Subject: Geared servo motor for chain conveyors

We supply drive units to machine builders, who fit them to indexing conveyors and turntables. We need an AC servo motor with its gearbox and chain sprocket as one unit, about 2,000 a year. It is a middle-priced product: cost matters, but a stopped line costs our customers more.

Ratings are 3.5 kW on a 200 V three-phase servo amplifier, 11:1 reduction, and 495 N m at the output for starts. The chain is ISO 606 16A. It must be pulled with 5.5 kN at a start and 1.6 kN continuously, and run at 1.5 m/s or more. Lost motion at the chain should stay under 1.5 mm. The conveyors are level, so we want no holding brake, but position must survive a power cut. Count on 20,000 hours in a 40 °C hall, and IP44.

The machine side is fixed. The flange is 260 mm across, with a 200 f8 pilot 4 mm high and six 11 mm holes on a 230 mm circle. The drive goes in from behind, through the machine's 200 mm bore, with the sprocket on. The chain's centre line is 56.7 mm ahead of the flange face. Some customers fit their own hub, so the shaft is 50 h6 with a 14 x 9 key and an M10 end hole, and ends 76 mm ahead of the flange. Our cables take round MIL-DTL-5015 receptacles, 24-10 for power and 20-29 for the encoder.

Overall length may be 530 mm, of which no more than 450 mm is behind the flange face. Mass may be 70 kg, with an eye to lift it by. The shaft always lies level. Lubricant must be checked, filled and drained with the drive in place, and gearbox service must not open the motor.

# The design

**What the chain asks of the motor**

A 22-tooth sprocket for 25.4 mm pitch has a pitch radius of 89.2 mm, so 495 N m pulls 495 / 0.0892 = 5.55 kN. With 23 teeth the pull drops to 5.3 kN, which misses the target, and the tips grow to about 199 mm in a 200 mm bore. With 22 teeth they are 191 mm across and pass.

At 1.5 m/s the sprocket turns at 161 r/min, and the motor at 1,770. I take 2,000 r/min, which gives 182 r/min and 1.69 m/s. The motor then needs 3,500 / 209 = 16.7 N m. With 90% efficiency assumed, the output has 165 N m, or 1.85 kN at the chain. A start needs 495 / (11 x 0.9) = 50 N m.

**Eleven to one in a single stage**

A single planetary stage of this ratio has a ring ten times its sun. In a 170 mm ring the sun is 17 mm across, smaller than the 25 mm input shaft, and each of three meshes carries 50 / 0.0085 / 3 = 2 kN. Two planetary stages avoid that, but add a second carrier and set of planets.

A cycloidal stage does it at once: discs with eleven lobes roll inside twelve ring rollers on a 170 mm circle, driven by an eccentric with 4 mm throw. One disc of about 0.9 kg would shake the shaft with 0.9 x 0.004 x 209² = 160 N. Two discs half a turn apart cancel that force and leave only a small couple.

**One shaft through motor and gear**

A separate gearbox needs a coupling. One for 50 N m is some 75 mm long and takes the drive to 550 mm, over the limit. So the motor shaft carries the eccentric itself, and the cast-iron adapter is both the motor's front bracket and the gearbox's rear wall.

The price is a shaft in three bearings: one behind the rotor, one in the adapter, and one inside the output shaft. The housings between them centre on short registers, with a light drive fit between frame and adapter and 0.02 mm nominal play at the others, and the nose bearing has C3 clearance. The front bearing locates the shaft. The rear one floats in a steel sleeve, with a wave washer behind it.

**50 N m from a 174 mm square**

The stator has twelve teeth with one coil on each, 112 mm in the bore and 70 mm long. The rotor has eight poles. Rated torque asks a shear of 16.7 / (2π x 0.055² x 0.07) = 12.6 kPa at the rotor surface, and a start three times that. Four 1 mm wires in hand carry 17 A at 5.4 A/mm². The two magnet rows are staggered by 7.5°, half the 15° cogging period.

Heat leaves through an extruded aluminium frame shrunk on with 0.25 mm. At 100 °C aluminium outgrows steel by about 162 x 11e-6 x 80 = 0.14 mm, so about 0.1 mm of grip remains. Tolerances can cut that to 0.03 mm, which still holds over 200 N m. A tab only clocks the stack.

**Passing 495 N m through rollers**

The ring takes output plus input torque, 545 N m. Each disc's half, over a 48 mm lever, is 5.7 kN. Three or four rollers share it, and I estimate 3.2 kN on the worst.

Eight pins of 14 mm on a 100 mm circle take the output. The worst sees 4 x 247 / (8 x 0.05) = 2.5 kN from one disc. The far disc bends it at its root with 2,500 x 22.6 / 267 = 210 MPa. Fatigue at the press fit must still be worked out. Pins, rollers, discs and eccentric are through-hardened bearing steel.

The flanks keep play for a warm disc and for movement in hardening. With the pins' fits I estimate 47 arc minutes of backlash, or 1.2 mm at the chain.

**Holding the chain's pull**

The chain pulls 73 mm ahead of the outer output bearing, and the two bearings stand 68 mm apart. The outer one, a 6211, sees 3.9 kN at rated pull and 11.6 kN at a start. With a catalogue rating near 43 kN, the rated load gives (43 / 3.9)³ million turns, over 100,000 hours. The shaft, 55 mm there, bends with 5,550 x 73 / 16,300 = 25 MPa. The keyseat's end governs: 43 MPa with torsion, or 130 MPa with a notch factor of 3, against some 350 MPa for 42CrMo4 in fatigue.

**Oil, and keeping it out of the motor**

At work the vent and filler are on top and the drain is below. A sight glass marks the level 35 mm below the axis, clear of the 45 mm input seal. That seal goes in from the gear side, over the tapered end of its collar, so changing it leaves the motor closed. Oil that passes it is thrown off a groove and leaves by a weep hole, through seven 0.8 mm holes in a turned brass strainer pressed into its mouth. With a surface tension of about 0.03 N/m, such a hole holds back 4 x 0.03 / 0.0008 = 150 Pa, or 18 mm of oil. The weep hole rises 80 mm above the strainer, so the oil runs off long before it reaches the seal. A small vented canister hangs on one pipe at the gear ring. It breathes through a 0.8 mm hole across the neck of a brass cap, whose head keeps falling water off.

**Position, power and earth**

A bought absolute encoder with 17 bits a turn sits on a ground taper, and a battery at the amplifier keeps its turn count. Both receptacles are on the motor, and no cable crosses a moving joint. The terminal box stands on bare metal feet, which earth it and keep its screws' load out of the rubber.

**Processes for 2,000 a year**

The adapter, gear ring and output casing are sand-cast iron, machined where they locate. The rear bracket, encoder cover and terminal box are die-cast aluminium with draft. The frame is cut from an extruded profile that already has its grooves and notches. With 140 laminations a motor, a compound die pays. The output shaft and sprocket are forged, which saves turning a 128 mm carrier and a 191 mm wheel from solid bar. All gaskets but the encoder receptacle's, which is bought, are cut on steel-rule dies. Bearings, seals, roller cages, connectors and pipe fittings are bought.

**Assembly and service**

The rotor is pressed into the adapter, then the collar and seal go on from the gear side. A fixture guides the wound frame over the magnets. The rear bracket and encoder follow, and the encoder's zero is stored. The gear ring, eccentric and discs are laid on the adapter. The output half closes the gearbox, with grease holding its rollers in the discs' holes. Six M10 bolts clamp casing and ring to the adapter, so the gearbox opens without touching the motor.

**Check against the brief**

- 11:1 and chain speed: met, 1.69 m/s.
- 3.5 kW continuously at 40 °C: to be tested. I expect the encoder near 110 °C, and it is rated for 115 °C. Its JST PH plug stands only 85 °C, so plug and socket must change. The gears alone shed 350 W, so a heat balance must come first.
- 1.6 kN continuous pull: 1.85 kN worked out, to be tested with the motor's heating.
- 495 N m and 5.5 kN at a start: 5.55 kN worked out, with 1% to spare. The assumed efficiency and the load sharing between the rollers are to be tested. Whether 51 A gives 50 N m with hot magnets and saturated teeth must be calculated before release.
- Lost motion under 1.5 mm: estimated 1.2 mm, to be tested.
- 20,000 hours: the output bearings pass at rated load. Start pull alone would leave 4,700 hours, so up to a fifth of their turns may be at that pull. The roller rows on the eccentric, the grease in the motor's sealed bearings and the lip seals are to be tested. Near 100 °C ordinary grease falls short, so a high-temperature one must be specified.
- Length: met, 475 mm of 530 overall and 399 mm of 450 behind the flange face.
- Mass: met, 63 kg of 70, before oil.
- Flange, shaft, chain line, 200 mm bore and receptacles: met, with six 11 mm holes on 230 mm, a 199.9 mm pilot (f8), a 49.99 mm shaft (h6), 56.7 mm to the chain, a 191 mm sprocket, and 24-10 and 20-29 fitted.
- Position after a power cut: kept while the battery lasts, but the 16-bit turn count rolls over after 65,536 / 2,000 = 33 minutes one way. The buyer must confirm that the controller stores the rollovers. No brake is fitted.
- IP44: to be tested. The first 4 bars a 1 mm wire. The weep hole's 7 mm mouth alone would let one in, and so might a plain 1 mm breather in the canister, so both end in 0.8 mm holes. Tests must show that splashed water stays out and leaked oil still runs off.
- Lifting eye: met. On an eye behind the heavy gear end the drive would hang nose down and pull it aslant, so the eye stands on top of the gear ring, over the centre of gravity. Ahead of the frame's front face, the motor's 14.9 kg lie at -51 mm, the adapter's 11.3 kg at 43, the ring and gear's 9.2 kg at 91, the output half's 22.4 kg at 180, the sprocket's 4.8 kg at 275 and the canister's 0.7 kg at 145. That makes 6,016 / 63.3 = 95 mm, where the eye is. It carries 620 N in line with its shank and is rated for 785 N. Without the sprocket the centre lies 15 mm further back, and the drive hangs about 6° tail down.
- Lubricant service in place and a closed motor: met. The canister's lid faces below level at work, so it traps a little oil and is no filling point. The drain also leaves a little oil in the bottom of the gear ring.
- Cost: not costed, which must be done before release.

The three-bearing shaft also depends on registers in several housings. I accept that for the length it saves, but what their offsets add to the nose bearing's load must still be worked out against the 20,000 hours.

design.py (build123d, millimetres) builds the pieces and their assembly, and ends with product, the parts list, where each made piece names the folder of its shop programs. Its other words: bodies: what moves as one, the first standing still; joins: how the copies of a body hold; joints: a tree, each at 0 in the pose drawn; flexible: thin and springy; couples: gears, screws, belts and cables; cables: drawn only; order: each copy with the way it comes from, and how far; show: about six seconds of the product at work; stands: false if it is held, hung or bolted down; mounted: what a wall, door or bench holds; planet: wheels on a carrier; in_place: wound, tied or threaded where it sits; carries: the load of its use; yearly: how many are made in a year; spec: the ratings, loads, sizes and flows of such a product; drives: what moves each axis; tools: tool points with their payload; tolerances: datums, sizes and fits that matter, by piece. Part 1 of 3:

FILE: design.py
"""Geared AC servo drive: a 3.5 kW servo motor on an 11:1 cycloidal reducer, with a chain sprocket.

Stations (_Z) run along the main axis from the motor frame's front face toward the sprocket.
Across the axis, X points to the nameplate and Y to the connectors; angles count from X.
"""
import math
from collections import namedtuple
from functools import cache

from build123d import *

Holes = namedtuple("Holes", "places along d depth thread pitch thread_depth", defaults=(0, 0, 0))
Shell = namedtuple("Shell", "flange hole_pitch hole thread nut barrel clamp length boot boot_length pin pin_rings screw")
FORWARD, REARWARD = (0, 0, 1), (0, 0, -1)
COARSE = {3: 0.5, 4: 0.7, 5: 0.8, 6: 1, 8: 1.25, 10: 1.5, 12: 1.75}
TAP_DRILL = {3: 2.5, 4: 3.3, 5: 4.2, 6: 5, 8: 6.8, 10: 8.5, 12: 10.2}
G1_8, G3_8 = (9.73, 0.907, 8.8), (16.66, 1.337, 15.25)  # ISO 228 pipe threads: diameter, pitch, tap drill


def polar(r, angle, *z):
    return (r * math.cos(math.radians(angle)), r * math.sin(math.radians(angle)), *z)


def turned(point, angle):
    c, s = polar(1, angle)
    return (point[0] * c - point[1] * s, point[0] * s + point[1] * c, *point[2:])


def spaced(count, start=0):
    return [start + k * 360 / count for k in range(count)]


def bolt_circle(d, count, z, start=0):
    return [polar(d / 2, a, z) for a in spaced(count, start)]


def tapped(places, along, size, thread_depth):
    return Holes(places, along, TAP_DRILL[size], thread_depth + 3 * COARSE[size], size, COARSE[size], thread_depth)


ROLL = 30

# Fits
BEARING_FIT = 0.012  # k5 seats
PRESS_FIT = 0.04
SHRINK_FIT, SLEEVE_PLAY = 0.12, 0.05  # the bearing sleeve, H7/v6: the bracket goes on at 150 C, and still grips it at 110 C
TAPER_FIT = 0.012  # the encoder's hub, once its screw has drawn it up
STATOR_FIT = 0.25  # the frame goes on at 150 C; running at 100 C it keeps 0.1, which holds 1000 N m
PLAY = 0.04
SPIGOT_PLAY = 0.1  # the flange's pilot and the seal cover
REGISTER_PLAY = 0.02  # transition fits, drawn home by their bolts, line up the motor shaft's three bearings
FRONT_SWELL, REAR_SWELL = 0.06, -0.04  # what the shrunk-in stack does to the frame's two mouths
POSITION = 0.04  # the zone for the axes of the registers and of the gear's pin holes
STATOR_BAND = 0.06  # each way, on the laminations' outside
PAPER, PAPER_SET = 0.5, 0.42  # oil gaskets, free and squeezed
RUBBER, RUBBER_SET = 1, 0.8  # cover gaskets, free and squeezed
SQUEEZE, PAPER_SQUEEZE = (RUBBER - RUBBER_SET) / 2, (PAPER - PAPER_SET) / 2
SEAL_FIT = 0.3  # ISO 6194 allowance on a rubber-covered case
DRAFT = 1.5
WASHER_M10 = (10.5, 20, 2)  # ISO 7089
FRAME_WASHER, LOCK_WASHER = (8.1, 14.8, 2), (10.2, 18.1, 2.2)  # DIN 127
EARTH_WASHER, BOX_WASHER = (4.3, 8, 0.5), (3.2, 6, 0.4)  # DIN 6798

# Ball bearings, ISO 15: bore, outside, width
B6205, B6207, B6211, B6213 = (25, 52, 15), (35, 72, 17), (55, 100, 21), (65, 120, 23)
SNAP_RING_D, SNAP_RING_T, SNAP_RING_AT = 106.5, 2.5, 15.2  # ISO 464 ring of the 6211 NR
# Lip seals, ISO 6194: shaft, outside, width
INPUT_SEAL, OUTPUT_SEAL = (45, 62, 7), (68, 90, 10)
WAVE_WASHER, WAVE_T, WAVES = (44, 51), 0.5, 4

# Motor frame
FRAME_ACROSS, FRAME_LENGTH = 174, 117
RIDGE, NOTCH_R, RIDGE_R = 57, 14, 2
TOP_GROOVES, SIDE_GROOVES, GROOVE_W, GROOVE_DEPTH = (32, 38, 44, 50), (24, 36), 3, 1.5
TIE_SCREW = (48, 78)
TIE_PLACES = [turned(TIE_SCREW, a) for a in spaced(4)]
SPARE_PLACES = [(-x, y) for x, y in TIE_PLACES]
STATOR_D, FRAME_REAR_BORE, SPIGOT_L = 162, 160, 4
# The shrink fit carries the torque. A tab only clocks the stack, in a keyway where the frame's wall is thick
STATOR_KEYWAY, STATOR_TAB, STATOR_TURN, FRONT_SPIGOT_L = (83, 6), (82.7, 5.8), 30, 12.5
SPOT_DEPTH, FOOT_SPOT_D, EARTH_SPOT_D = 0.2, 7, 9  # bare spot faces under the terminal box's feet and the earth lug
LEAD_WINDOW_D, LEAD_WINDOW_Z, EARTH_Z, EARTH_TURN = 25, -97, -68, 35
NAMEPLATE, NAMEPLATE_Z = (30, 20, 0.3), -59

# Connectors, MIL-DTL-5015 shell sizes 24 and 20
POWER = Shell(44.5, 34.9, 3.7, 38.1, 44, 37, 41, 47, 22, 53, 3.6, ((0, 1), (20, 6)), 30)
SIGNAL = Shell(38, 29.4, 3.2, 31.75, 37, 30, 34, 42, 17, 53, 1.6, ((0, 1), (10, 6), (19, 10)), 25)
SHELL_PITCH = 25.4 / 18  # UNEF
SHELL_FLANGE_T, SHELL_TOP, SHELL_SOCKET, SHELL_BACK, SHELL_CUPS, PLUG_AT = 3, 24, 14, 7, 13, 10
SADDLE_W, SADDLE_SPREAD, SADDLE_EAR, SADDLE_BITE = 9, 8, 7.5, 0.4
POWER_Z, SIGNAL_Z = -93, -149

# Terminal box
BOX_W, BOX_L, BOX_H, BOX_WALL, BOX_SHIFT, BOX_HOLE = 48, 58, 25, 2.5, 5, 36
BOX_POST, BOX_FOOT_D, BOX_GASKET_WINDOW = 8, 6, 22
BOX_Y = FRAME_ACROSS / 2 + RUBBER_SET
POWER_Y = BOX_Y + BOX_H + RUBBER_SET

# Rear bracket
BRACKET_T, BRACKET_WEB = 11, 4.5
BRACKET_Z = -FRAME_LENGTH - BRACKET_T
BRACKET_HUB_D, BRACKET_HUB_L, SLEEVE_D, BRACKET_BORE, BRACKET_RIBS = 66, 13, 58, 24, 8
SLEEVE_L = BRACKET_HUB_L + BRACKET_T - BRACKET_WEB

# Encoder and its cover
COVER_D, COVER_L, COVER_WALL, COVER_BOSS_W, COVER_FACE, COVER_FACE_WALL = 75, 40, 2.5, 41, 59, 4
COVER_PCD, COVER_LUG_D, COVER_LUG_T, COVER_HOLE, COVER_RIB = 86, 11, 4, 30, 9
SIGNAL_Y = COVER_FACE + RUBBER_SET
SIGNAL_ON_COVER = BRACKET_Z - RUBBER_SET - SIGNAL_Z
ENCODER_D, ENCODER_AT, ENCODER_TOP = 35, 3, 24
ENCODER_PCD, ENCODER_EAR, ENCODER_PLATE_T, ENCODER_SWING = 42, (8, 14), 0.5, 8  # its spring plate, with two arc slots
HUB_D, HUB_SCREW_AT = 14, 18
TAPER_D, TAPER_L, TAPER, TAPER_DRAW = 9, 10, 1 / 10, 2  # the encoder's 9 mm 1:10 taper bore
HEADER_Y, HEADER_PITCH, HEADER_SIZE, HARNESS_PLUG = 12, 2, (13.9, 7.6, 4.8), (12.6, 7.6, 3.6)  # JST PH, 6 pins

# Stator: 12 teeth, one coil on each
SLOTS, STATOR_BORE, SHEET, SHEETS, STACK_Z = 12, 112, 0.5, 140, -83
STACK_L = SHEET * SHEETS
TOOTH_W, TOOTH_NECK, TOOTH_ROOT, SLOT_MOUTH = 15, 58, 71, 3
LINER_T, INSULATOR_T, INSULATOR_H, INSULATOR_D, COIL_END = 0.3, 2.5, 12, 152, 9
COIL_Z = STACK_Z - INSULATOR_T - COIL_END
LINER_L = STACK_L + 2 * INSULATOR_T  # through both end insulators: 2.8 of creepage from wire to iron
WEDGE_W, WEDGE_T, WEDGE_L = 12, 0.5, 82

# Rotor: 8 poles in two staggered rows
POLES, YOKE_AF, YOKE_D, YOKE_BORE, STAGGER = 8, 98, 105.6, 45, 7.5
YOKE_L = STACK_L / 2
MAGNET_W, ROTOR_D, BAND_T = 39, 110, 0.3
DOWEL_D, DOWEL_L, DOWEL_R = 4, 12, 36  # ISO 2338; it sets the stagger

# Motor shaft
STUB_D, REAR_SHOULDER_D, COLLAR_BORE, INPUT_D = 12, 32, 30, 25
SHAFT_REAR_Z = BRACKET_Z - ENCODER_AT - TAPER_L
SHAFT_TAPER = [(TAPER_D + TAPER_FIT + TAPER * (z - TAPER_L), SHAFT_REAR_Z + z) for z in (0, TAPER_L + TAPER_DRAW)]
REAR_BEARING_Z, FRONT_BEARING_Z = -120, 30
INPUT_KEY, INPUT_KEY_DEPTH, INPUT_KEYWAY = (8, 7, 25), 4, 15.8  # DIN 6885 A
CIRCLIP_GROOVE, CIRCLIP_T, CIRCLIP_SLOT = 23.9, 1.2, 1.3  # DIN 471 25
RETAINER_D, RETAINER_BORE, RETAINER_T, RETAINER_PCD, RETAINER_HOLE = 102, 64, 3, 86, 5.5

# Adapter
MOTOR_SQUARE, ADAPTER_BODY, ADAPTER_Z = 176, 50, 66
LUG_T, SCOOP_R, SCOOP_AT, ADAPTER_BLEND = 12, 20, (50, 80), 3
EYE_ANGLE, EYE_Z, EYE_SEAT, EYE_BOSS_D = -30, 95, 122, 24  # on the gear ring: on top at work, over the centre of gravity
EYE_D, EYE_BORE, EYE_CENTRE, EYE_SHANK = 32.6, 20, 17, 15  # JIS B 1168 M8
BOLT_BOSS_D, BOLT_BOSS_Z, BOLT_BOSS_ANGLES = 20, 36, (120, 300)
VENT_ANGLE, VENT_Z, VENT_WAY_R, VENT_WAY_D = -30, 58, 78, 5
ADAPTER_ROOM_D, ADAPTER_THRUST = 154, (108, 144)
# The input seal goes in from the gear side. What passes it runs out of a weep hole, ahead of the motor's bearing
INPUT_SEAL_Z, SEAL_STOP_D, SEAL_STOP_T = 61.5, 55, 2
WEEP_D, WEEP_MOUTH_D, WEEP_STEP_R, WEEP_Z = 6, 7, 70, 56
FINE_HOLE, STRAINER_T = 0.8, 3  # IP44 keeps out a 1 mm wire

# Gear ring
RING_D, RING_L, BOLT_PCD, BOLTS = 230, 46, 205, 6
RING_Z = ADAPTER_Z + PAPER_SET
GEAR_Z = RING_Z + RING_L / 2
REGISTER_D, REGISTER_L, RING_BORE, RING_GROOVE_D, RING_GROOVE_W = 184, 3, 167, 191, 29

# Cycloidal stage
RATIO, THROW, PIN_PCD, PIN_ANGLE = 11, 4, 170, 15
PINS = RATIO + 1
RING_PIN_D, RING_ROLLER_D, RING_ROLLER_L = 12, 20, 28.6
FLANK_PLAY, HOLE_PLAY = 0.1, 0.04  # room for a disc that runs 45 K warmer than ring and carrier, and for its lobes as quenched
FLANK_SHIFT = 0.6  # profile correction: each roller's gap grows with its lever, so that they close together; 47 arc minutes of backlash in all
RING_PIN_L = RING_L - 2 * REGISTER_L
DISC_T, DISC_GAP, DISC_BORE, END_PLAY = 12, 4, 60, 0.2
STAGE_L = 2 * DISC_T + DISC_GAP
STAGE_Z = GEAR_Z - STAGE_L / 2
OUTPUT_PINS, OUTPUT_PCD, OUTPUT_PIN_D, OUTPUT_PIN_L, OUTPUT_ROLLER_D = 8, 100, 14, 50, 20
PIN_LEAD, ROLLER_LEAD = 1.5, 0.8  # lead-ins, for rollers that can stand 0.6 off their pins when the gearbox is closed
DISC_HOLE = OUTPUT_ROLLER_D + 2 * THROW
CAM_RIB_D, CAM_RIB_W, CAM_ROLLERS, CAM_ROLLER_D = 56, 3, 16, 8
CAM_PLAY = 0.05  # radial clearance of the roller rows; 0.04 once the eccentric is pressed on and warm
CAM_D = DISC_BORE - 2 * CAM_ROLLER_D - CAM_PLAY
SPACER_D, SPACER_HUB_D, SPACER_BORE, SPACER_L = 50, 34, 25.1, 4
DISC_SPACER = (132, 148.8, 3.9)  # it stays loose inside the ring rollers when it is damp and warm
NOSE_BEARING_Z = STAGE_Z + STAGE_L + SPACER_L
CIRCLIP_Z = NOSE_BEARING_Z + B6205[2]
SHAFT_NOSE_Z = CIRCLIP_Z + 4
COLLAR_Z = FRONT_BEARING_Z + B6207[2]
COLLAR_L = STAGE_Z - SPACER_L - COLLAR_Z
COLLAR_GROOVE_D, COLLAR_GROOVE_W, COLLAR_LEAD_L, COLLAR_LEAD_ANGLE = 40, 3, 3, 25
COLLAR_GROOVE = [WEEP_Z - COLLAR_Z + side * COLLAR_GROOVE_W / 2 for side in (-1, 1)]

# Output casing: flange 260, pilot 200 f8, six holes 11 on 230
CASING_Z = RING_Z + RING_L + PAPER_SET
CASING_RIM_Z, FLANGE_Z, FLANGE_T, FLANGE_D, FLANGE_PCD = 127, 230, 15, 260, 230
PILOT_D, PILOT_L = 200, 4
NECK_D, NECK_FRONT_D, NECK_COLLAR_D = 160, 174, 183
NECK = [(NECK_COLLAR_D, CASING_RIM_Z + 5.5), (NECK_D, CASING_RIM_Z + 7.5, 6), (NECK_FRONT_D, FLANGE_Z - FLANGE_T - 6, 3), (NECK_COLLAR_D, FLANGE_Z - FLANGE_T - 4.5)]
DRAIN_ANGLE, DRAIN_Z, DRAIN_SEAT, DRAIN_BOSS_D = 150, 190, 96, 30
CASING_TURN = DRAIN_ANGLE - 90
# The filler lies opposite the drain. The sight glass marks the oil level, below the axis at the output bearings' lowest balls
OIL_LEVEL, SIGHT_Z, SIGHT_SEAT, SIGHT_PAD, SIGHT_DRAFT = 35, 180, 80, 32, 3
CASING_THRUST, INNER_BEARING_Z = (134, 148), 134
OIL_WAY_R, OIL_WAY_SLOPE = 79, 15  # from the gears, past the carrier bearing, to the drain
SEAL_COVER_Z, SEAL_COVER_D, SEAL_COVER_T, SEAL_COVER_L, SEAL_COVER_PCD, SEAL_LIP = 218, 140, 10, 20, 123, 3
OIL_ROOM = [(110, 163), (144, 166, 5), (148, 192, 5), (B6211[1], 197)]  # cored: diameter, station, radius
OUTER_BEARING_Z = SEAL_COVER_Z - SNAP_RING_AT

# Output shaft: 50 h6, key DIN 6885 A 14 x 9, M10 end hole
OUTPUT_D, OUTPUT_END_Z = 50, FLANGE_Z + 76
OUTPUT_KEY, OUTPUT_KEY_DEPTH, OUTPUT_KEYWAY, OUTPUT_KEY_Z = (14, 9, 45), 5.5, 28.8, 270
CARRIER_Z, CARRIER_D, CARRIER_T = 104, 128, 22

# Sprocket for ISO 606 16A (ANSI 80) chain
TEETH, CHAIN_PITCH, ROLLER_SEAT_R, SEAT_ANGLE, FLANK_R = 22, 25.4, 8.1, 130, 56
PITCH_R = CHAIN_PITCH / 2 / math.sin(math.pi / TEETH)
SPROCKET_D, TOOTH_WIDTH, TIP_WIDTH, TIP_TAPER = 191, 14.6, 9, 12
SPROCKET_Z, SPROCKET_L, SPROCKET_HUB_D, SPROCKET_HUB_L, SPROCKET_BLEND_D = 245, 49, 116, 27, 136
KEY_ANGLE = 247.5
OUTPUT_COLLAR_L = SPROCKET_Z - OUTER_BEARING_Z - B6211[2]

# Oil canister on its pipe; unions ISO 8434-1 8L, M14 x 1.5
ELBOW_ANGLE, ELBOW_Z, ELBOW_R, PIPE_SWING, CANISTER_TWIST = 87, 88, 131, 27, 29
PIPE_D, PIPE_WALL, PIPE_AT, PIPE_L = 8, 2, 15, 48  # EN 10305-4 tube; it alone carries the canister, and bears 90 N there
UNION_THREAD, UNION_PITCH, UNION_DEPTH, UNION_NOSE, UNION_BORE, UNION_CONE = 14, 1.5, 7, 14, 6, (10, 4)
UNION_RELIEF_D, ELBOW_STUD, ELBOW_COLLAR_D = 11.7, 24, 22
CANISTER_AT, CANISTER_D, CANISTER_BORE, CANISTER_L, CANISTER_PORT = 142, 81, 75, 51, 11
SOCKET_AF, SOCKET_HEX_L, SOCKET_SPIGOT = 16, 26, 12
SOCKET_AT = PIPE_AT + PIPE_L - UNION_DEPTH
SOCKET_L = CANISTER_AT - CANISTER_D / 2 - SOCKET_AT
BOTTOM_D, BOTTOM_T = 77, 2
LID_THREAD, LID_PITCH, LID_THREAD_L = 85, 1.5, 9
LID_D, LID_T, LID_RING_D, LID_RING_L, LID_RING_LIP, LID_RING_BORE = 83, 1.5, 87.5, 15, 1, 81
LID_SEAT = LID_D + 0.4
LID_GASKET_BORE, LID_GASKET_SET = 79, 0.85  # a narrow gasket, so that the ring frees at about 2 N m
BREATHER_D, BREATHER_AT = 5, 30  # the seat of its cap, opposite the pipe and clear of the lid ring: oil runs freely to and from the gear case

# Slack in the leads inside the motor
LEAD_LOOP, LEAD_LOOP_END, EARTH_LOOP_R, HARNESS_LOOP, HARNESS_SPREAD, HARNESS_REACH = (50, 71), -35, 10.5, (30.5, 35), 17, 20

POWER_CABLE_D, SIGNAL_CABLE_D = 10, 8
POWER_CABLE_RUN = [(-140, -120, 330), (-203, -99, 265), (-239, -64, 190), (-274, -7, 120), (-277, 82, 40), (-207, 135, 18), (-134, 122, 6),
                   (-125, 60, 6), (-216, 38, 6), (-283, 103, 6), (-257, 152, 18), (-192, 168, 8), (-109, 131, 6), (-105, 75, 10),
                   (-150, 45, 18), (-191, 60, 10), (-240, 135, 6), (-238, 220, 6), (-205, 310, 6), (-101, 311, 6), (-34, 307, 6), (29, 328, 6)]
SIGNAL_CABLE_RUN = [(-169, -66, 288), (-183, -10, 265), (-188, 44, 222), (-187, 116, 180), (-178, 200, 130), (-158, 305, 70), (-135, 420, 14), (-120, 500, 5)]

# Drilled and tapped holes, in each piece's own coordinates
POWER_SCREWS = [turned((POWER.hole_pitch / 2,) * 2, a) for a in spaced(4)]
SIGNAL_SCREWS = [turned((SIGNAL.hole_pitch / 2,) * 2, a) for a in spaced(4)]
FRAME_FRONT_TAPS = tapped([(*p, 0) for p in TIE_PLACES], REARWARD, 8, 18)
FRAME_REAR_TAPS = tapped([(*p, -FRAME_LENGTH) for p in TIE_PLACES], FORWARD, 8, 18)
FRAME_BOX_TAPS = Holes([(x, FRAME_ACROSS / 2, POWER_Z + z) for x, z in POWER_SCREWS], (0, -1, 0), TAP_DRILL[3], 6.7, 3, COARSE[3], 5.8)
FRAME_EARTH_TAP = tapped([(0, FRAME_ACROSS / 2, EARTH_Z)], (0, -1, 0), 4, 8)
FRAME_SPOTS = [Holes(taps.places, taps.along, d, SPOT_DEPTH) for taps, d in ((FRAME_BOX_TAPS, FOOT_SPOT_D), (FRAME_EARTH_TAP, EARTH_SPOT_D))]
FRAME_WINDOW = Holes([(0, FRAME_ACROSS / 2, LEAD_WINDOW_Z)], (0, -1, 0), LEAD_WINDOW_D, 9)
BRACKET_COVER_TAPS = tapped(bolt_circle(COVER_PCD, 4, -BRACKET_T, 45), FORWARD, 4, 8.5)
BRACKET_ENCODER_TAPS = tapped(bolt_circle(ENCODER_PCD, 2, -BRACKET_T), FORWARD, 3, 7)
COVER_TAPS = tapped([(x, COVER_FACE, SIGNAL_ON_COVER + z) for x, z in SIGNAL_SCREWS], (0, -1, 0), 3, 5.2)
SHAFT_TAP = tapped([(0, 0, SHAFT_REAR_Z)], FORWARD, 4, 10)
YOKE_DOWEL_HOLES = [Holes([polar(DOWEL_R, side * STAGGER / 2, z)], (0, 0, -side), DOWEL_D, DOWEL_L / 2 + 0.5) for side, z in ((1, YOKE_L), (-1, 0))]
ADAPTER_TIE_HOLES = Holes([(*p, 0) for p in TIE_PLACES], FORWARD, 9, LUG_T + 3)
ADAPTER_RETAINER_TAPS = tapped(bolt_circle(RETAINER_PCD, 4, FRONT_BEARING_Z, 45), FORWARD, 5, 12)
ADAPTER_BOLT_TAPS = tapped(bolt_circle(BOLT_PCD, BOLTS, ADAPTER_Z), REARWARD, 10, 19.5)
ADAPTER_VENT_TAP = Holes([polar(RING_D / 2, VENT_ANGLE, VENT_Z)], polar(-1, VENT_ANGLE, 0), G1_8[2], 13, *G1_8[:2], 10)
ADAPTER_VENT_WAY = Holes(ADAPTER_VENT_TAP.places, ADAPTER_VENT_TAP.along, VENT_WAY_D, RING_D / 2 - VENT_WAY_R + 1)
ADAPTER_VENT_MOUTH = Holes([polar(VENT_WAY_R, VENT_ANGLE, RING_Z + REGISTER_L - END_PLAY)], REARWARD, 6, 14)
ADAPTER_WEEP = [Holes([polar(start, DRAIN_ANGLE, WEEP_Z)], polar(-1, DRAIN_ANGLE, 0), d, start - end)
                for d, start, end in ((WEEP_MOUTH_D, RING_D / 2, WEEP_STEP_R), (WEEP_D, WEEP_STEP_R, INPUT_SEAL[1] / 2 - 0.5))]
RING_BOLT_HOLES = Holes(bolt_circle(BOLT_PCD, BOLTS, RING_L), REARWARD, 10.5, RING_L + 1)
RING_PIN_HOLES = Holes(bolt_circle(PIN_PCD, PINS, RING_L - REGISTER_L, PIN_ANGLE), REARWARD, RING_PIN_D, RING_PIN_L + 1)
RING_PORT = Holes([polar(RING_D / 2, ELBOW_ANGLE, ELBOW_Z - RING_Z)], polar(-1, ELBOW_ANGLE, 0), G1_8[2], 21, *G1_8[:2], 11)
RING_EYE_TAP = tapped([polar(EYE_SEAT, EYE_ANGLE, EYE_Z - RING_Z)], polar(-1, EYE_ANGLE, 0), 8, EYE_SHANK + 2)
CASING_BOLT_HOLES = Holes(bolt_circle(BOLT_PCD, BOLTS, 0), FORWARD, 11, CASING_RIM_Z - CASING_Z + 1)
CASING_FLANGE_HOLES = Holes(bolt_circle(FLANGE_PCD, 6, FLANGE_Z - CASING_Z), REARWARD, 11, FLANGE_T + 1)
CASING_JACK_TAPS = tapped(bolt_circle(FLANGE_PCD, 2, FLANGE_Z - CASING_Z, 30), REARWARD, 12, FLANGE_T + 4)
CASING_COVER_TAPS = tapped(bolt_circle(SEAL_COVER_PCD, 6, SEAL_COVER_Z - CASING_Z), REARWARD, 6, 14)
CASING_DRAIN_TAP, CASING_FILLER_TAP = (Holes([(0, side * DRAIN_SEAT, DRAIN_Z - CASING_Z)], (0, -side, 0), G3_8[2], 30, *G3_8[:2], 14) for side in (1, -1))
CASING_SIGHT_TAP = Holes([(-SIGHT_SEAT - 1, OIL_LEVEL, SIGHT_Z - CASING_Z)], (1, 0, 0), G3_8[2], 25, *G3_8[:2], 13)
CASING_OIL_WAY = Holes([(0, OIL_WAY_R, -REGISTER_L - 1.5)], (0, *polar(1, 90 + OIL_WAY_SLOPE)), 6.5, 62)
SEAL_COVER_HOLES = Holes(bolt_circle(SEAL_COVER_PCD, 6, 0), FORWARD, 6.6, SEAL_COVER_T + 1)
CANISTER_HOLE = Holes([(0, CANISTER_D / 2, CANISTER_PORT)], (0, -1, 0), SOCKET_SPIGOT, 5)
CANISTER_BREATHER = Holes([(0, -CANISTER_D / 2, BREATHER_AT)], (0, 1, 0), BREATHER_D, 4)
CARRIER_HOLES = Holes(bolt_circle(OUTPUT_PCD, OUTPUT_PINS, 0, PIN_ANGLE - KEY_ANGLE), FORWARD, OUTPUT_PIN_D, CARRIER_T + 1)
OUTPUT_END_TAP = tapped([(0, 0, OUTPUT_END_Z - CARRIER_Z)], REARWARD, 10, 18)
SET_SCREW_AT, SET_SCREW_L = 15, 25
SPROCKET_TAPS = [tapped([polar(SPROCKET_HUB_D / 2, a, SET_SCREW_AT)], polar(-1, a, 0), 12, 38) for a in (0, 90)]


# Sketches and features that the pieces share

def outline(corners, plane=Plane.XY):
    """A closed sketch through (x, y) or (x, y, corner): a positive corner is a radius, a negative one a chamfer."""
    with BuildSketch(plane) as sketch:
        with BuildLine():
            Polyline(*[c[:2] for c in corners], close=True)
        make_face()
        for size in sorted({c[2] for c in corners if len(c) > 2 and c[2]}):
            spots = [c[:2] for c in corners if len(c) > 2 and c[2] == size]
            picked = [v for v in sketch.vertices() if any(math.dist((v.X, v.Y), s) < 1e-4 for s in spots)]
            if size > 0:
                fillet(picked, size)
            else:
                chamfer(picked, -size)
    return sketch.sketch


def half_section(corners, zero=0):
    """The section of a round piece through (diameter, station, corner); station zero becomes z = 0."""
    return outline([(c[0] / 2, c[1] - zero, *c[2:]) for c in corners], Plane.XZ)


def sleeve_section(bore, outside, length, inner=0, outer=0):
    return half_section([(bore, 0, -inner), (outside, 0, -outer), (outside, length, -outer), (bore, length, -inner)])


def notched_square(across, top_grooves=(), side_grooves=()):
    """Corners of the motor's square, notched at its four corners."""
    half, grow = across / 2, (across - FRAME_ACROSS) / 2
    ridge, edge, corners = RIDGE + grow, max(RIDGE_R + grow, 1.5), []
    for angle, grooves in zip(spaced(4), (side_grooves, top_grooves) * 2):
        side = [(half, -ridge, edge)]
        for at in sorted([*grooves, *(-g for g in grooves)]):
            low, high, floor = at - GROOVE_W / 2, at + GROOVE_W / 2, half - GROOVE_DEPTH
            side += [(half, low, 0.5), (floor, low, 0.5), (floor, high, 0.5), (half, high, 0.5)]
        side += [(half, ridge, edge), (ridge, ridge, NOTCH_R - grow)]
        corners += [turned(c, angle) for c in side]
    return corners


def lean(height, angle=DRAFT):
    """What draft takes off a diameter over this height."""
    return 2 * height * math.tan(math.radians(angle))


@cache
def drill_body(d, depth, thread, thread_depth):
    point = depth + d / 2 / math.tan(math.radians(59))
    mouth = [(thread, -0.01), (thread, thread_depth), (d, thread_depth)] if thread else [(d, -0.01)]
    with BuildPart() as body:
        revolve(half_section([(0, -0.01), *mouth, (d, depth), (0, point)]), Axis.Z)
    return body.part


def drill(*patterns):
    """Cuts patterns of drilled and tapped holes out of the piece that is being built."""
    for holes in patterns:
        body = drill_body(holes.d, holes.depth, holes.thread, holes.thread_depth)
        with Locations(*[Plane(at, z_dir=holes.along) for at in holes.places]):
            add(body, mode=Mode.SUBTRACT)


def ring_plate(bore, outside, pcd, count, hole, start=0):
    with BuildSketch() as sketch:
        Circle(outside / 2)
        if bore:
            Circle(bore / 2, mode=Mode.SUBTRACT)
        with PolarLocations(pcd / 2, count, start):
            Circle(hole / 2, mode=Mode.SUBTRACT)
    return sketch.sketch


def keyseat(key, floor, z):
    with BuildSketch(Plane((floor, 0, z), x_dir=FORWARD, z_dir=(1, 0, 0))) as sketch:
        SlotOverall(key[2], key[0])
    return sketch.sketch


STANDING = (Align.CENTER, Align.CENTER, Align.MIN)
HANGING = (Align.CENTER, Align.CENTER, Align.MAX)
OUTWARD = (Align.MIN, Align.CENTER, Align.MIN)


# Motor housing

def make_motor_frame():
    with BuildPart() as frame:
        extrude(outline(notched_square(FRAME_ACROSS, TOP_GROOVES, SIDE_GROOVES)), FRAME_LENGTH, dir=REARWARD)
        with BuildSketch():
            with Locations(*TIE_PLACES, *SPARE_PLACES):
                Circle(TAP_DRILL[8] / 2)
        extrude(amount=-FRAME_LENGTH, mode=Mode.SUBTRACT)
        revolve(half_section([(0, 0), (STATOR_D + 2, 0), (STATOR_D, -1), (STATOR_D, STACK_Z), (FRAME_REAR_BORE, STACK_Z),
                              (FRAME_REAR_BORE, 0.5 - FRAME_LENGTH), (FRAME_REAR_BORE + 1, -FRAME_LENGTH), (0, -FRAME_LENGTH)]),
                Axis.Z, mode=Mode.SUBTRACT)
        with Locations(Pos(0, 0, -FRAME_LENGTH) * Rot(0, 0, STATOR_TURN)):
            Box(*STATOR_KEYWAY, FRAME_LENGTH, align=OUTWARD, mode=Mode.SUBTRACT)
        for spots in FRAME_SPOTS:
            with Locations(*[Plane(at, z_dir=spots.along) for at in spots.places]):
                Cylinder(spots.d / 2, spots.depth, align=STANDING, mode=Mode.SUBTRACT)
        drill(FRAME_FRONT_TAPS, FRAME_REAR_TAPS, FRAME_BOX_TAPS, FRAME_EARTH_TAP, FRAME_WINDOW)
    return frame.part


def make_rear_bracket(stock=0):
    """Eight pads on the ribs centre it in the frame. With stock, the die casting before it is machined."""
    back, floor, slope, edge = -BRACKET_T - stock, BRACKET_WEB - BRACKET_T, 2 if stock else 0, 0 if stock else -0.5
    spigot, seat, pilot, room = FRAME_REAR_BORE + REAR_SWELL - REGISTER_PLAY + 2 * stock, SLEEVE_D - 2 * stock, BRACKET_BORE - 2 * stock, FRAME_ACROSS - 2 * BRACKET_WEB
    with BuildPart() as pads:
        revolve(half_section([(FRAME_REAR_BORE - 9, floor), (FRAME_REAR_BORE + 2, floor), (FRAME_REAR_BORE + 1.5, 0), (spigot + lean(SPIGOT_L, slope), stock),
                              (spigot, SPIGOT_L + stock, edge), (FRAME_REAR_BORE - 8, SPIGOT_L + stock)]), Axis.Z)
        with BuildSketch(Plane.XY.offset(floor)):
            with PolarLocations(FRAME_REAR_BORE / 2, BRACKET_RIBS, 180 / BRACKET_RIBS):
                Rectangle(16, 10)
        extrude(amount=BRACKET_T, taper=3, mode=Mode.INTERSECT)
    with BuildPart() as pocket:
        loft([outline(notched_square(room + lean(z, 3)), Plane.XY.offset(z)) for z in (floor, 1)], ruled=True)
        fillet(pocket.edges().group_by(Axis.Z)[0], 1)
    with BuildPart() as bracket:
        loft([outline(notched_square(FRAME_ACROSS + lean(z)), Plane.XY.offset(z)) for z in (back, stock)], ruled=True)
        add(pocket.part, mode=Mode.SUBTRACT)
        Cylinder(SLEEVE_D / 2, 4 * BRACKET_T, mode=Mode.SUBTRACT)
        revolve(half_section([(pilot - lean(BRACKET_WEB, slope), back, edge), (BRACKET_HUB_D + 8, back), (BRACKET_HUB_D + 8, floor),
                              (BRACKET_HUB_D + 1, floor, 1.5), (BRACKET_HUB_D, BRACKET_HUB_L + stock), (seat, BRACKET_HUB_L + stock, edge),
                              (seat - lean(SLEEVE_L, slope), floor + stock, 2 * stock), (pilot, floor + stock)]), Axis.Z)
        with BuildSketch(Plane.XY.offset(floor)):
            with PolarLocations(BRACKET_HUB_D / 2 - 1, BRACKET_RIBS, 180 / BRACKET_RIBS):
                Rectangle((FRAME_ACROSS - BRACKET_HUB_D) / 2 + 4.5, 3.5, align=(Align.MIN, Align.CENTER))
        extrude(amount=5.5, taper=3)
        add(pads.part)
        with Locations(*bolt_circle(COVER_PCD, 4, floor, 45)):
            Cone(4.5, 4.2, 8.5, align=STANDING)
        with Locations(*[(*p, floor) for p in TIE_PLACES]):
            Cone(8.3, 8, stock - floor, align=STANDING)
        with Locations(*[(*p, stock) for p in TIE_PLACES]):
            Cone(4.5, 5, stock - back, align=HANGING, mode=Mode.SUBTRACT)
        if not stock:
            drill(BRACKET_COVER_TAPS, BRACKET_ENCODER_TAPS)
    return bracket.part


def make_bearing_sleeve():
    """The bore closes by 0.03 when it is shrunk in, and the bearing floats in it."""
    with BuildPart() as sleeve:
        revolve(sleeve_section(B6205[1] + SLEEVE_PLAY, SLEEVE_D + SHRINK_FIT, SLEEVE_L, 0.5, 0.6), Axis.Z)
    return sleeve.part


def keyhole(d, width, top, z=0):
    """The encoder cover's outline: a round with the connector's boss on it."""
    with BuildSketch(Plane.XY.offset(z)) as sketch:
        Circle(d / 2)
        Rectangle(width, top, align=(Align.CENTER, Align.MIN))
        fillet(sketch.vertices().filter_by(lambda v: v.Y > 1), 1.5)
    return sketch.sketch


def cover_lugs():
    with BuildSketch() as sketch:
        with PolarLocations(COVER_PCD / 2 - 4, 4, 45):
            SlotCenterToCenter(8, COVER_LUG_D)
    return sketch.sketch


def make_encoder_cover(machined=True):
    """Two ribs keep the receptacle's screw holes blind, and feet under the lugs stop the gasket's squeeze."""
    room = COVER_L - COVER_WALL
    inside = (COVER_D - 2 * COVER_WALL, COVER_BOSS_W - 2 * COVER_WALL, COVER_FACE - COVER_FACE_WALL)
    with BuildPart() as hollow:
        loft([keyhole(*inside), keyhole(inside[0] - lean(room), inside[1] - lean(room), inside[2] - lean(room) / 2, room)], ruled=True)
        fillet(hollow.edges().group_by(Axis.Z)[-1], 0.8)
        with BuildSketch(Plane.XY.offset(room)):
            with Locations((COVER_BOSS_W / 2, COVER_FACE), (-COVER_BOSS_W / 2, COVER_FACE)):
                RectangleRounded(2 * COVER_RIB + lean(room), 2 * COVER_RIB + lean(room), 2.5)
        extrude(amount=-COVER_L, taper=DRAFT, mode=Mode.SUBTRACT)
    with BuildPart() as cover:
        loft([keyhole(COVER_D, COVER_BOSS_W, COVER_FACE + 1.2),
              keyhole(COVER_D - lean(COVER_L), COVER_BOSS_W - lean(COVER_L), COVER_FACE + 0.5, COVER_L)], ruled=True)
        fillet(cover.edges().group_by(Axis.Z)[-1], 1.2)
        extrude(cover_lugs(), COVER_LUG_T, taper=3)
        add(hollow.part, mode=Mode.SUBTRACT)
        with PolarLocations(COVER_PCD / 2, 4, 45):
            Cone(COVER_LUG_D / 2 - 0.4, COVER_LUG_D / 2 - 0.3, RUBBER_SET, align=HANGING)
            Cone(2.75, 2.25, 2 * COVER_LUG_T, mode=Mode.SUBTRACT)
        if machined:
            split(bisect_by=Plane.ZX.offset(COVER_FACE), keep=Keep.BOTTOM)
            with BuildSketch(Plane((0, COVER_FACE, SIGNAL_ON_COVER), z_dir=(0, -1, 0))):
                Circle(COVER_HOLE / 2)
            extrude(amount=COVER_RIB + 2, mode=Mode.SUBTRACT)
            drill(COVER_TAPS)
    return cover.part


def make_cover_gasket():
    with BuildPart() as gasket:
        with BuildSketch():
            add(keyhole(COVER_D, COVER_BOSS_W, COVER_FACE))
            add(keyhole(COVER_D - 8, COVER_BOSS_W - 8, COVER_FACE - 4), mode=Mode.SUBTRACT)
        extrude(amount=RUBBER)
    return gasket.part


def make_terminal_box():
    """The screws run down four posts. Their bare ends bear on the frame and the receptacle, which earths both and stops the gaskets' squeeze."""
    corner = (POWER.hole_pitch - BOX_POST) / 2
    with BuildPart() as hollow:
        with BuildSketch():
            with Locations((0, -BOX_SHIFT)):
                RectangleRounded(BOX_W - 2 * BOX_WALL, BOX_L - 2 * BOX_WALL, 2)
        extrude(amount=BOX_H - BOX_WALL, taper=2)
        fillet(hollow.edges().group_by(Axis.Z)[-1], 0.8)
        with BuildSketch(Plane.XY.offset(BOX_H - BOX_WALL)):
            for y, length in ((corner + BOX_POST, 2 * BOX_POST), (-POWER.hole_pitch / 2, BOX_POST)):
                with Locations((corner + BOX_POST, y), (-corner - BOX_POST, y)):
                    RectangleRounded(2 * BOX_POST, length, 3)
        extrude(amount=-BOX_H, taper=DRAFT, mode=Mode.SUBTRACT)
    with BuildPart() as box:
        with BuildSketch():
            with Locations((0, -BOX_SHIFT)):
                RectangleRounded(BOX_W, BOX_L, 4)
        extrude(amount=BOX_H, taper=2)
        fillet(box.edges().group_by(Axis.Z)[-1], 1)
        add(hollow.part, mode=Mode.SUBTRACT)
        with Locations((0, 0, BOX_H)):
            Cone(BOX_HOLE / 2 + 0.2, BOX_HOLE / 2, BOX_WALL, align=HANGING, mode=Mode.SUBTRACT)
        with Locations(*POWER_SCREWS):
            Cone(BOX_FOOT_D / 2 - 0.1, BOX_FOOT_D / 2, RUBBER_SET + SPOT_DEPTH, align=HANGING)
            with Locations((0, 0, BOX_H)):
                Cone(BOX_FOOT_D / 2 + 0.1, BOX_FOOT_D / 2, RUBBER_SET, align=STANDING)
            Cylinder(1.7, RUBBER_SET + SPOT_DEPTH, align=HANGING, mode=Mode.SUBTRACT)
            Cone(1.7, 2.1, BOX_H + RUBBER_SET, align=STANDING, mode=Mode.SUBTRACT)
    return box.part


def make_box_gasket():
    with BuildPart() as gasket:
        with BuildSketch():
            with Locations((0, -BOX_SHIFT)):
                RectangleRounded(BOX_W, BOX_L, 4)
                RectangleRounded(BOX_GASKET_WINDOW, BOX_L - 9, 4, mode=Mode.SUBTRACT)
            with Locations(*POWER_SCREWS):
                Circle(BOX_FOOT_D / 2 + 0.2, mode=Mode.SUBTRACT)
        extrude(amount=RUBBER)
    return gasket.part


def shell_flange(shell, bore=0):
    with BuildSketch() as sketch:
        RectangleRounded(shell.flange, shell.flange, 4)
        with GridLocations(shell.hole_pitch, shell.hole_pitch, 2, 2):
            Circle(shell.hole / 2, mode=Mode.SUBTRACT)
        if bore:
            Circle(bore / 2, mode=Mode.SUBTRACT)
    return sketch.sketch


def make_power_receptacle_gasket():
    with BuildPart() as gasket:
        with BuildSketch():
            add(shell_flange(POWER, BOX_HOLE))
            with Locations(*POWER_SCREWS):
                Circle(BOX_FOOT_D / 2 + 0.2, mode=Mode.SUBTRACT)
        extrude(amount=RUBBER)
    return gasket.part


def make_nameplate():
    with BuildPart() as plate:
        with BuildSketch():
            RectangleRounded(*NAMEPLATE[:2], 1.5)
        extrude(amount=NAMEPLATE[2])
    return plate.part


# Stator

def slot_wall():
    """A stator slot about +X, from one side of its mouth round to the other."""
    half = 180 / SLOTS
    flank = [(STATOR_BORE / 2 + 1.5, -SLOT_MOUTH / 2), *[turned((x, TOOTH_W / 2), -half) for x in (TOOTH_NECK, TOOTH_ROOT)]]
    return [*flank, (TOOTH_ROOT / math.cos(math.radians(half)), 0), *[(x, -y) for x, y in flank[::-1]]]


def slot_corners():
    """The whole slot, with its mouth into the bore."""
    bore, mouth = STATOR_BORE / 2, SLOT_MOUTH / 2
    return [(bore - 2, -mouth), *[(*p, 0.3) for p in slot_wall()], (bore - 2, mouth)]


def slot_room(inset):
    """What is left of a slot inside a lining this thick."""
    with BuildSketch() as sketch:
        add(outline(slot_wall()))
        offset(amount=-inset, kind=Kind.INTERSECTION)
    return sketch.sketch


def make_stator_lamination():
    slot = outline(slot_corners())
    with BuildPart() as lamination:
        with BuildSketch():
            Circle((STATOR_D + STATOR_FIT) / 2)
            RectangleRounded(*STATOR_TAB, 0.4, align=(Align.MIN, Align.CENTER))
            Circle(STATOR_BORE / 2, mode=Mode.SUBTRACT)
            with PolarLocations(0, SLOTS, 180 / SLOTS):
                add(slot, mode=Mode.SUBTRACT)
        extrude(amount=SHEET)
    return lamination.part


def make_end_insulator():
    bore, slot = STATOR_BORE + 0.4, outline(slot_corners())
    with BuildPart() as insulator:
        revolve(half_section([(bore, 0), (INSULATOR_D, 0), (INSULATOR_D - 0.4, INSULATOR_H), (INSULATOR_D - 3.6, INSULATOR_H),
                              (INSULATOR_D - 4, INSULATOR_T), (bore, INSULATOR_T)]), Axis.Z)
        with BuildSketch():
            with PolarLocations(0, SLOTS, 180 / SLOTS):
                add(slot)
        extrude(amount=INSULATOR_T, mode=Mode.SUBTRACT)
        with BuildSketch(Plane.XY.offset(INSULATOR_T)):
            with PolarLocations(TOOTH_NECK - 0.6, SLOTS):
                Rectangle(2, TOOTH_W - 1)
        extrude(amount=INSULATOR_H - INSULATOR_T, taper=1)
    return insulator.part


def make_slot_liner():
    """It wraps under both tooth tips, as far as the slot's mouth."""
    with BuildPart() as liner:
        with BuildSketch():
            add(outline([(*p, LINER_T) for p in slot_wall()[1:-1]] + [slot_wall()[-1], slot_wall()[0]]))
            add(slot_room(LINER_T), mode=Mode.SUBTRACT)
            Rectangle(2 * TOOTH_NECK, SLOT_MOUTH, mode=Mode.SUBTRACT)
        extrude(amount=LINER_L / 2, both=True)
    return liner.part


def make_slot_wedge():
    """Paper folded to a T: its feet lap the liner and shut the slot's mouth, and its double web parts the slot's two phases."""
    with BuildPart() as wedge:
        with BuildSketch():
            Rectangle(TOOTH_NECK + TOOTH_ROOT, WEDGE_W)
            add(slot_room(LINER_T + WEDGE_T), mode=Mode.SUBTRACT)
            Rectangle(STATOR_D, 2 * WEDGE_T)
            add(slot_room(LINER_T), mode=Mode.INTERSECT)
        extrude(amount=WEDGE_L / 2, both=True)
    return wedge.part


def make_coil():
    """The turns on one tooth, drawn as one body"""
    with BuildPart() as coil:
        for x in (TOOTH_NECK + 0.5, TOOTH_ROOT - LINER_T):
            with BuildSketch(Plane.YZ.offset(x)):
                RectangleRounded(2 * x * math.tan(math.pi / SLOTS) - 1.5, LINER_L + 2 * COIL_END, COIL_END)
        loft(ruled=True)
        with BuildSketch(Plane.YZ):
            Rectangle(TOOTH_W + 2 * LINER_T, LINER_L)
        extrude(amount=TOOTH_ROOT, mode=Mode.SUBTRACT)
    return coil.part


# Rotor

def make_motor_shaft():
    seat, front, yoke, collar = INPUT_D + BEARING_FIT, B6207[0] + BEARING_FIT, YOKE_BORE + PRESS_FIT, COLLAR_BORE + PRESS_FIT
    rear_stop, yoke_stop, collar_end = REAR_BEARING_Z + B6205[2], STACK_Z + STACK_L, COLLAR_Z + COLLAR_L - 0.5
    tip, root = SHAFT_TAPER
    with BuildPart() as shaft:
        revolve(half_section([
            (0, SHAFT_REAR_Z), (*tip, -0.5), root, (STUB_D, root[1], -0.5), (STUB_D, REAR_BEARING_Z - 2, 0.5), (seat, REAR_BEARING_Z - 2, -1),
            (seat, rear_stop), (REAR_SHOULDER_D, rear_stop, -0.5), (REAR_SHOULDER_D, STACK_Z - 3, 2), (yoke, STACK_Z - 3, -1),
            (yoke, yoke_stop), (53, yoke_stop, -0.5), (53, yoke_stop + 6, -0.5), (43, yoke_stop + 6, 2), (43, FRONT_BEARING_Z, -0.5),
            (front, FRONT_BEARING_Z), (front, COLLAR_Z - 0.5, -0.8), (collar, COLLAR_Z - 0.5), (collar, collar_end, -0.8), (seat, collar_end),
            (seat, CIRCLIP_Z), (CIRCLIP_GROOVE, CIRCLIP_Z), (CIRCLIP_GROOVE, CIRCLIP_Z + CIRCLIP_SLOT), (seat, CIRCLIP_Z + CIRCLIP_SLOT),
            (seat, SHAFT_NOSE_Z, -0.8), (0, SHAFT_NOSE_Z)]), Axis.Z)
        extrude(keyseat(INPUT_KEY, INPUT_D / 2 - INPUT_KEY_DEPTH, GEAR_Z), INPUT_KEY[1], mode=Mode.SUBTRACT)
        drill(SHAFT_TAP)
    return shaft.part


def make_rotor_yoke():
    """The dowel holes of its two sides lie one stagger apart, so either side may face forward."""
    with BuildPart() as yoke:
        revolve(sleeve_section(YOKE_BORE, YOKE_D, YOKE_L, 1), Axis.Z)
        with BuildSketch():
            RegularPolygon(YOKE_AF / 2, POLES, major_radius=False, rotation=180 / POLES)
        extrude(amount=YOKE_L, mode=Mode.INTERSECT)
        drill(*YOKE_DOWEL_HOLES)
    return yoke.part


def make_magnet():
    with BuildPart() as magnet:
        with BuildSketch():
            with Locations((YOKE_AF / 2, 0)):
                Rectangle(ROTOR_D, MAGNET_W, align=(Align.MIN, Align.CENTER))
            Circle(ROTOR_D / 2, mode=Mode.INTERSECT)
        extrude(amount=YOKE_L)
    return magnet.part


def make_rotor_band():
    with BuildPart() as band:
        revolve(sleeve_section(ROTOR_D, ROTOR_D + 2 * BAND_T, STACK_L), Axis.Z)
    return band.part


def make_bearing_retainer():
    with BuildPart() as retainer:
        extrude(ring_plate(RETAINER_BORE, RETAINER_D, RETAINER_PCD, 4, RETAINER_HOLE, 45), RETAINER_T)
    return retainer.part


def make_input_collar():
    """The seal's lip rides up the long lead-in. The groove throws leaked oil off over the weep hole, and takes a puller."""
    track, (low, high) = INPUT_SEAL[0], COLLAR_GROOVE
    with BuildPart() as collar:
        revolve(half_section([(COLLAR_BORE, 0, -0.5), (track, 0, -1), (track, low), (COLLAR_GROOVE_D, low), (COLLAR_GROOVE_D, high), (track, high),
                              (track, COLLAR_L - COLLAR_LEAD_L), (track - lean(COLLAR_LEAD_L, COLLAR_LEAD_ANGLE), COLLAR_L), (COLLAR_BORE, COLLAR_L, -0.5)]), Axis.Z)
    return collar.part


# Encoder, a bought unit: its bearings, disc, optics and board are not drawn. z runs rearward from the bracket

def make_encoder():
    """The case rides on its hub. A spring plate keeps it from turning and follows the shaft's float."""
    plate_z = ENCODER_AT / 2
    with BuildPart() as encoder:
        with BuildSketch():
            with PolarLocations(ENCODER_PCD / 2, 2):
                RectangleRounded(*ENCODER_EAR, 2)
            for angle in spaced(2):
                SlotArc(Edge.make_circle(ENCODER_PCD / 2, start_angle=angle - ENCODER_SWING, end_angle=angle + ENCODER_SWING), 3.2, mode=Mode.SUBTRACT)
        extrude(amount=ENCODER_PLATE_T)
        with PolarLocations((ENCODER_PCD - ENCODER_EAR[0]) / 2, 2):
            Box(ENCODER_PLATE_T, 6, plate_z + ENCODER_PLATE_T, align=OUTWARD)
        revolve(Pos(0, 0, plate_z) * sleeve_section(BRACKET_BORE, ENCODER_D - 0.2, ENCODER_PLATE_T), Axis.Z)
        with Locations(*bolt_circle((BRACKET_BORE + ENCODER_D) / 2, 2, plate_z, 90)):
            Cylinder(2, ENCODER_AT, align=STANDING)
        revolve(Pos(0, 0, ENCODER_AT) * sleeve_section(HUB_D + 2 * PLAY, ENCODER_D, ENCODER_TOP - ENCODER_AT), Axis.Z)
        with Locations((0, HEADER_Y, ENCODER_TOP)):
            Box(*HEADER_SIZE, align=STANDING)
            with Locations((0, 2, 0.6)):
                Box(*HARNESS_PLUG, align=STANDING, mode=Mode.SUBTRACT)
                Box(3, *HEADER_SIZE[1:], align=STANDING, mode=Mode.SUBTRACT)
    return encoder.part


def make_encoder_hub():
    """The centre screw draws it onto the shaft's taper."""
    depth = TAPER_L + TAPER_DRAW
    with BuildPart() as hub:
        revolve(half_section([(TAPER_D, ENCODER_AT, -0.3), (HUB_D, ENCODER_AT, -0.3), (HUB_D, ENCODER_TOP, -0.3), (8, ENCODER_TOP), (8, HUB_SCREW_AT),
                              (4.5, HUB_SCREW_AT), (4.5, ENCODER_AT + depth), (TAPER_D - TAPER * depth, ENCODER_AT + depth)]), Axis.Z)
    return hub.part


def make_harness_plug():
    with BuildPart() as plug:
        with Locations((0, 2, 0.6)):
            Box(HARNESS_PLUG[0] + PRESS_FIT, *HARNESS_PLUG[1:], align=STANDING)
            Box(2.8, HARNESS_PLUG[1], 4.2, align=STANDING)
    return plug.part

# Reducer housings

def adapter_body(stock):
    """The outside of the adapter behind its rim, with the draft of the pattern."""
    with BuildPart() as bolt_boss:
        with BuildSketch(Plane.XY.offset(ADAPTER_BODY)):
            with Locations((BOLT_PCD / 2 - 4, 0)):
                SlotCenterToCenter(8, BOLT_BOSS_D + 1)
        extrude(amount=BOLT_BOSS_Z - ADAPTER_BODY, taper=3)
        fillet(bolt_boss.edges().group_by(Axis.Z)[0], ADAPTER_BLEND)
    with BuildPart() as body:
        loft([outline(notched_square(MOTOR_SQUARE + lean(z, 1.1)), Plane.XY.offset(z)) for z in (-stock, ADAPTER_BODY)], ruled=True)
        add([bolt_boss.part.rotate(Axis.Z, angle) for angle in BOLT_BOSS_ANGLES])
    return body.part


def scoop():
    """The room round one frame screw's head, formed by a core."""
    with BuildPart() as room:
        with BuildSketch(Plane.XY.offset(LUG_T)):
            with Locations(Pos(*SCOOP_AT) * Rot(0, 0, 60) * Pos(5, 0)):
                SlotCenterToCenter(10, 2 * SCOOP_R)
        extrude(amount=ADAPTER_BODY - LUG_T)
        fillet(room.edges().group_by(Axis.Z)[0], ADAPTER_BLEND)
    return room.part


def make_adapter(stock=0):
    """With stock, the pattern of the casting, without its core prints."""
    register, thrust, hub, spigot = RING_Z + REGISTER_L - END_PLAY, STAGE_Z - END_PLAY, FRONT_BEARING_Z, STATOR_D + FRONT_SWELL + PRESS_FIT
    pocket = [(RETAINER_D + 3, 44, 3), (130, 44, 3), (133, 7, 3)]
    if stock:
        section = [(spigot + 2 * stock, -FRONT_SPIGOT_L - stock), (spigot + 2 * stock + 1, -stock), (spigot + 2 * stock + 1, ADAPTER_BODY),
                   (RING_D + 2 * stock + 1, ADAPTER_BODY), (RING_D + 2 * stock, ADAPTER_Z + stock), (REGISTER_D + 4 * stock, ADAPTER_Z + stock),
                   (REGISTER_D + 2 * stock, register + stock), (ADAPTER_THRUST[1] + 4 * stock, register + stock),
                   (ADAPTER_THRUST[1] + 2 * stock, thrust + stock), (ADAPTER_THRUST[0] - 2 * stock, thrust + stock),
                   (ADAPTER_THRUST[0] - 4 * stock, register + stock), (49, register + stock), (47, ADAPTER_BODY), (B6207[1] - 3 * stock, hub - stock),
                   (RETAINER_D + 1.8, hub - stock), *pocket, (ADAPTER_ROOM_D - 2 * stock - 1, 2 - stock), (ADAPTER_ROOM_D - 2 * stock, -FRONT_SPIGOT_L - stock)]
    else:
        section = [(spigot, -FRONT_SPIGOT_L, -0.5), (spigot, 0), (spigot + 4, 0), (spigot + 4, ADAPTER_BODY), (RING_D, ADAPTER_BODY, -1), (RING_D, ADAPTER_Z, -0.5),
                   (REGISTER_D - REGISTER_PLAY, ADAPTER_Z), (REGISTER_D - REGISTER_PLAY, register, -0.6), (ADAPTER_THRUST[1], register, 1.5),
                   (ADAPTER_THRUST[1], thrust, -0.5), (ADAPTER_THRUST[0], thrust, -0.5), (ADAPTER_THRUST[0], register, 1.5), (INPUT_SEAL[1], register, -0.7),
                   (INPUT_SEAL[1], INPUT_SEAL_Z), (SEAL_STOP_D, INPUT_SEAL_Z), (SEAL_STOP_D, INPUT_SEAL_Z - SEAL_STOP_T),
                   (INPUT_SEAL[1], INPUT_SEAL_Z - SEAL_STOP_T), (INPUT_SEAL[1], COLLAR_Z, -1), (B6207[1], COLLAR_Z), (B6207[1], hub, -0.8),
                   (RETAINER_D + 2, hub), *pocket, (141.75, 2), (ADAPTER_ROOM_D, 2, 1.5), (ADAPTER_ROOM_D, -FRONT_SPIGOT_L, -0.5)]
    with BuildPart() as adapter:
        add(adapter_body(stock))
        Cylinder(STATOR_D / 2 + 1, 4 * ADAPTER_Z, mode=Mode.SUBTRACT)
        revolve(half_section(section), Axis.Z)
        with BuildSketch(Plane.XY.offset(44)):
            with PolarLocations(58, 8):
                Rectangle(20, 7)
        extrude(amount=-10, taper=3)
        if not stock:
            for angle in spaced(4):
                add(scoop(), rotation=(0, 0, angle), mode=Mode.SUBTRACT)
            drill(ADAPTER_TIE_HOLES, ADAPTER_RETAINER_TAPS, ADAPTER_BOLT_TAPS, ADAPTER_VENT_TAP, ADAPTER_VENT_WAY, ADAPTER_VENT_MOUTH, *ADAPTER_WEEP)
    return adapter.part


def make_weep_strainer():
    with BuildPart() as strainer:
        extrude(ring_plate(FINE_HOLE, WEEP_MOUTH_D + PRESS_FIT, 4, 6, FINE_HOLE), STRAINER_T)
    return strainer.part


def make_ring_housing():
    """The lifting eye's boss keeps its screw hole blind."""
    land, far = (RING_L - RING_GROOVE_W) / 2, RING_L - REGISTER_L
    with BuildPart() as ring:
        revolve(half_section([(REGISTER_D, 0, -0.5), (RING_D, 0, -0.8), (RING_D, RING_L, -0.8), (REGISTER_D, RING_L, -0.5), (REGISTER_D, far),
                              (RING_BORE, far), (RING_BORE, RING_L - land), (RING_GROOVE_D, RING_L - land), (RING_GROOVE_D, land),
                              (RING_BORE, land), (RING_BORE, REGISTER_L), (REGISTER_D, REGISTER_L)]), Axis.Z)
        with Locations(Plane(polar(RING_D / 2 - 3, EYE_ANGLE, EYE_Z - RING_Z), z_dir=polar(1, EYE_ANGLE, 0))):
            Cone(EYE_BOSS_D / 2 + 1, EYE_BOSS_D / 2, EYE_SEAT - RING_D / 2 + 3, align=STANDING)
        drill(RING_BOLT_HOLES, RING_PIN_HOLES, RING_PORT, RING_EYE_TAP)
    return ring.part


def make_ring_gasket():
    with BuildPart() as gasket:
        extrude(ring_plate(REGISTER_D + 1, RING_D - 1.5, BOLT_PCD, BOLTS, 11), PAPER)
    return gasket.part


def drain_boss(stock=0):
    """The drain's boss, with the rib that ties it to the flange."""
    foot = NECK_D / 2 - 2
    base = Plane((0, foot, DRAIN_Z - CASING_Z), x_dir=FORWARD, z_dir=(0, 1, 0))
    with BuildPart() as boss:
        with BuildSketch(base):
            Circle(DRAIN_BOSS_D / 2 + 1.5)
        extrude(amount=DRAIN_SEAT + stock - foot, taper=5)
        with BuildSketch(base):
            with Locations((12, 0)):
                RectangleRounded(44, DRAIN_BOSS_D - 6, 6)
        extrude(amount=NECK_COLLAR_D / 2 - 1 - foot, taper=5)
    return boss.part


def oil_bosses(stock=0):
    """The bosses of drain and filler, and the sight glass's pad, which rises from the parting."""
    with BuildPart() as pad:
        with BuildSketch(Plane((-SIGHT_SEAT - lean(OIL_LEVEL, SIGHT_DRAFT) / 2, 0, SIGHT_Z - CASING_Z), x_dir=(1, 0, 0), z_dir=(0, 1, 0))):
            RectangleRounded(SIGHT_PAD, SIGHT_PAD + lean(OIL_LEVEL, SIGHT_DRAFT), 7, align=(Align.MIN, Align.CENTER))
        extrude(amount=OIL_LEVEL + SIGHT_PAD / 2, taper=SIGHT_DRAFT)
        fillet(pad.edges().group_by(Axis.Y)[-1], 3)
        Cylinder(NECK_D / 2 - 2, FLANGE_Z, align=STANDING, mode=Mode.SUBTRACT)
    return [*[drain_boss(stock).rotate(Axis.Z, angle) for angle in spaced(2)], pad.part]
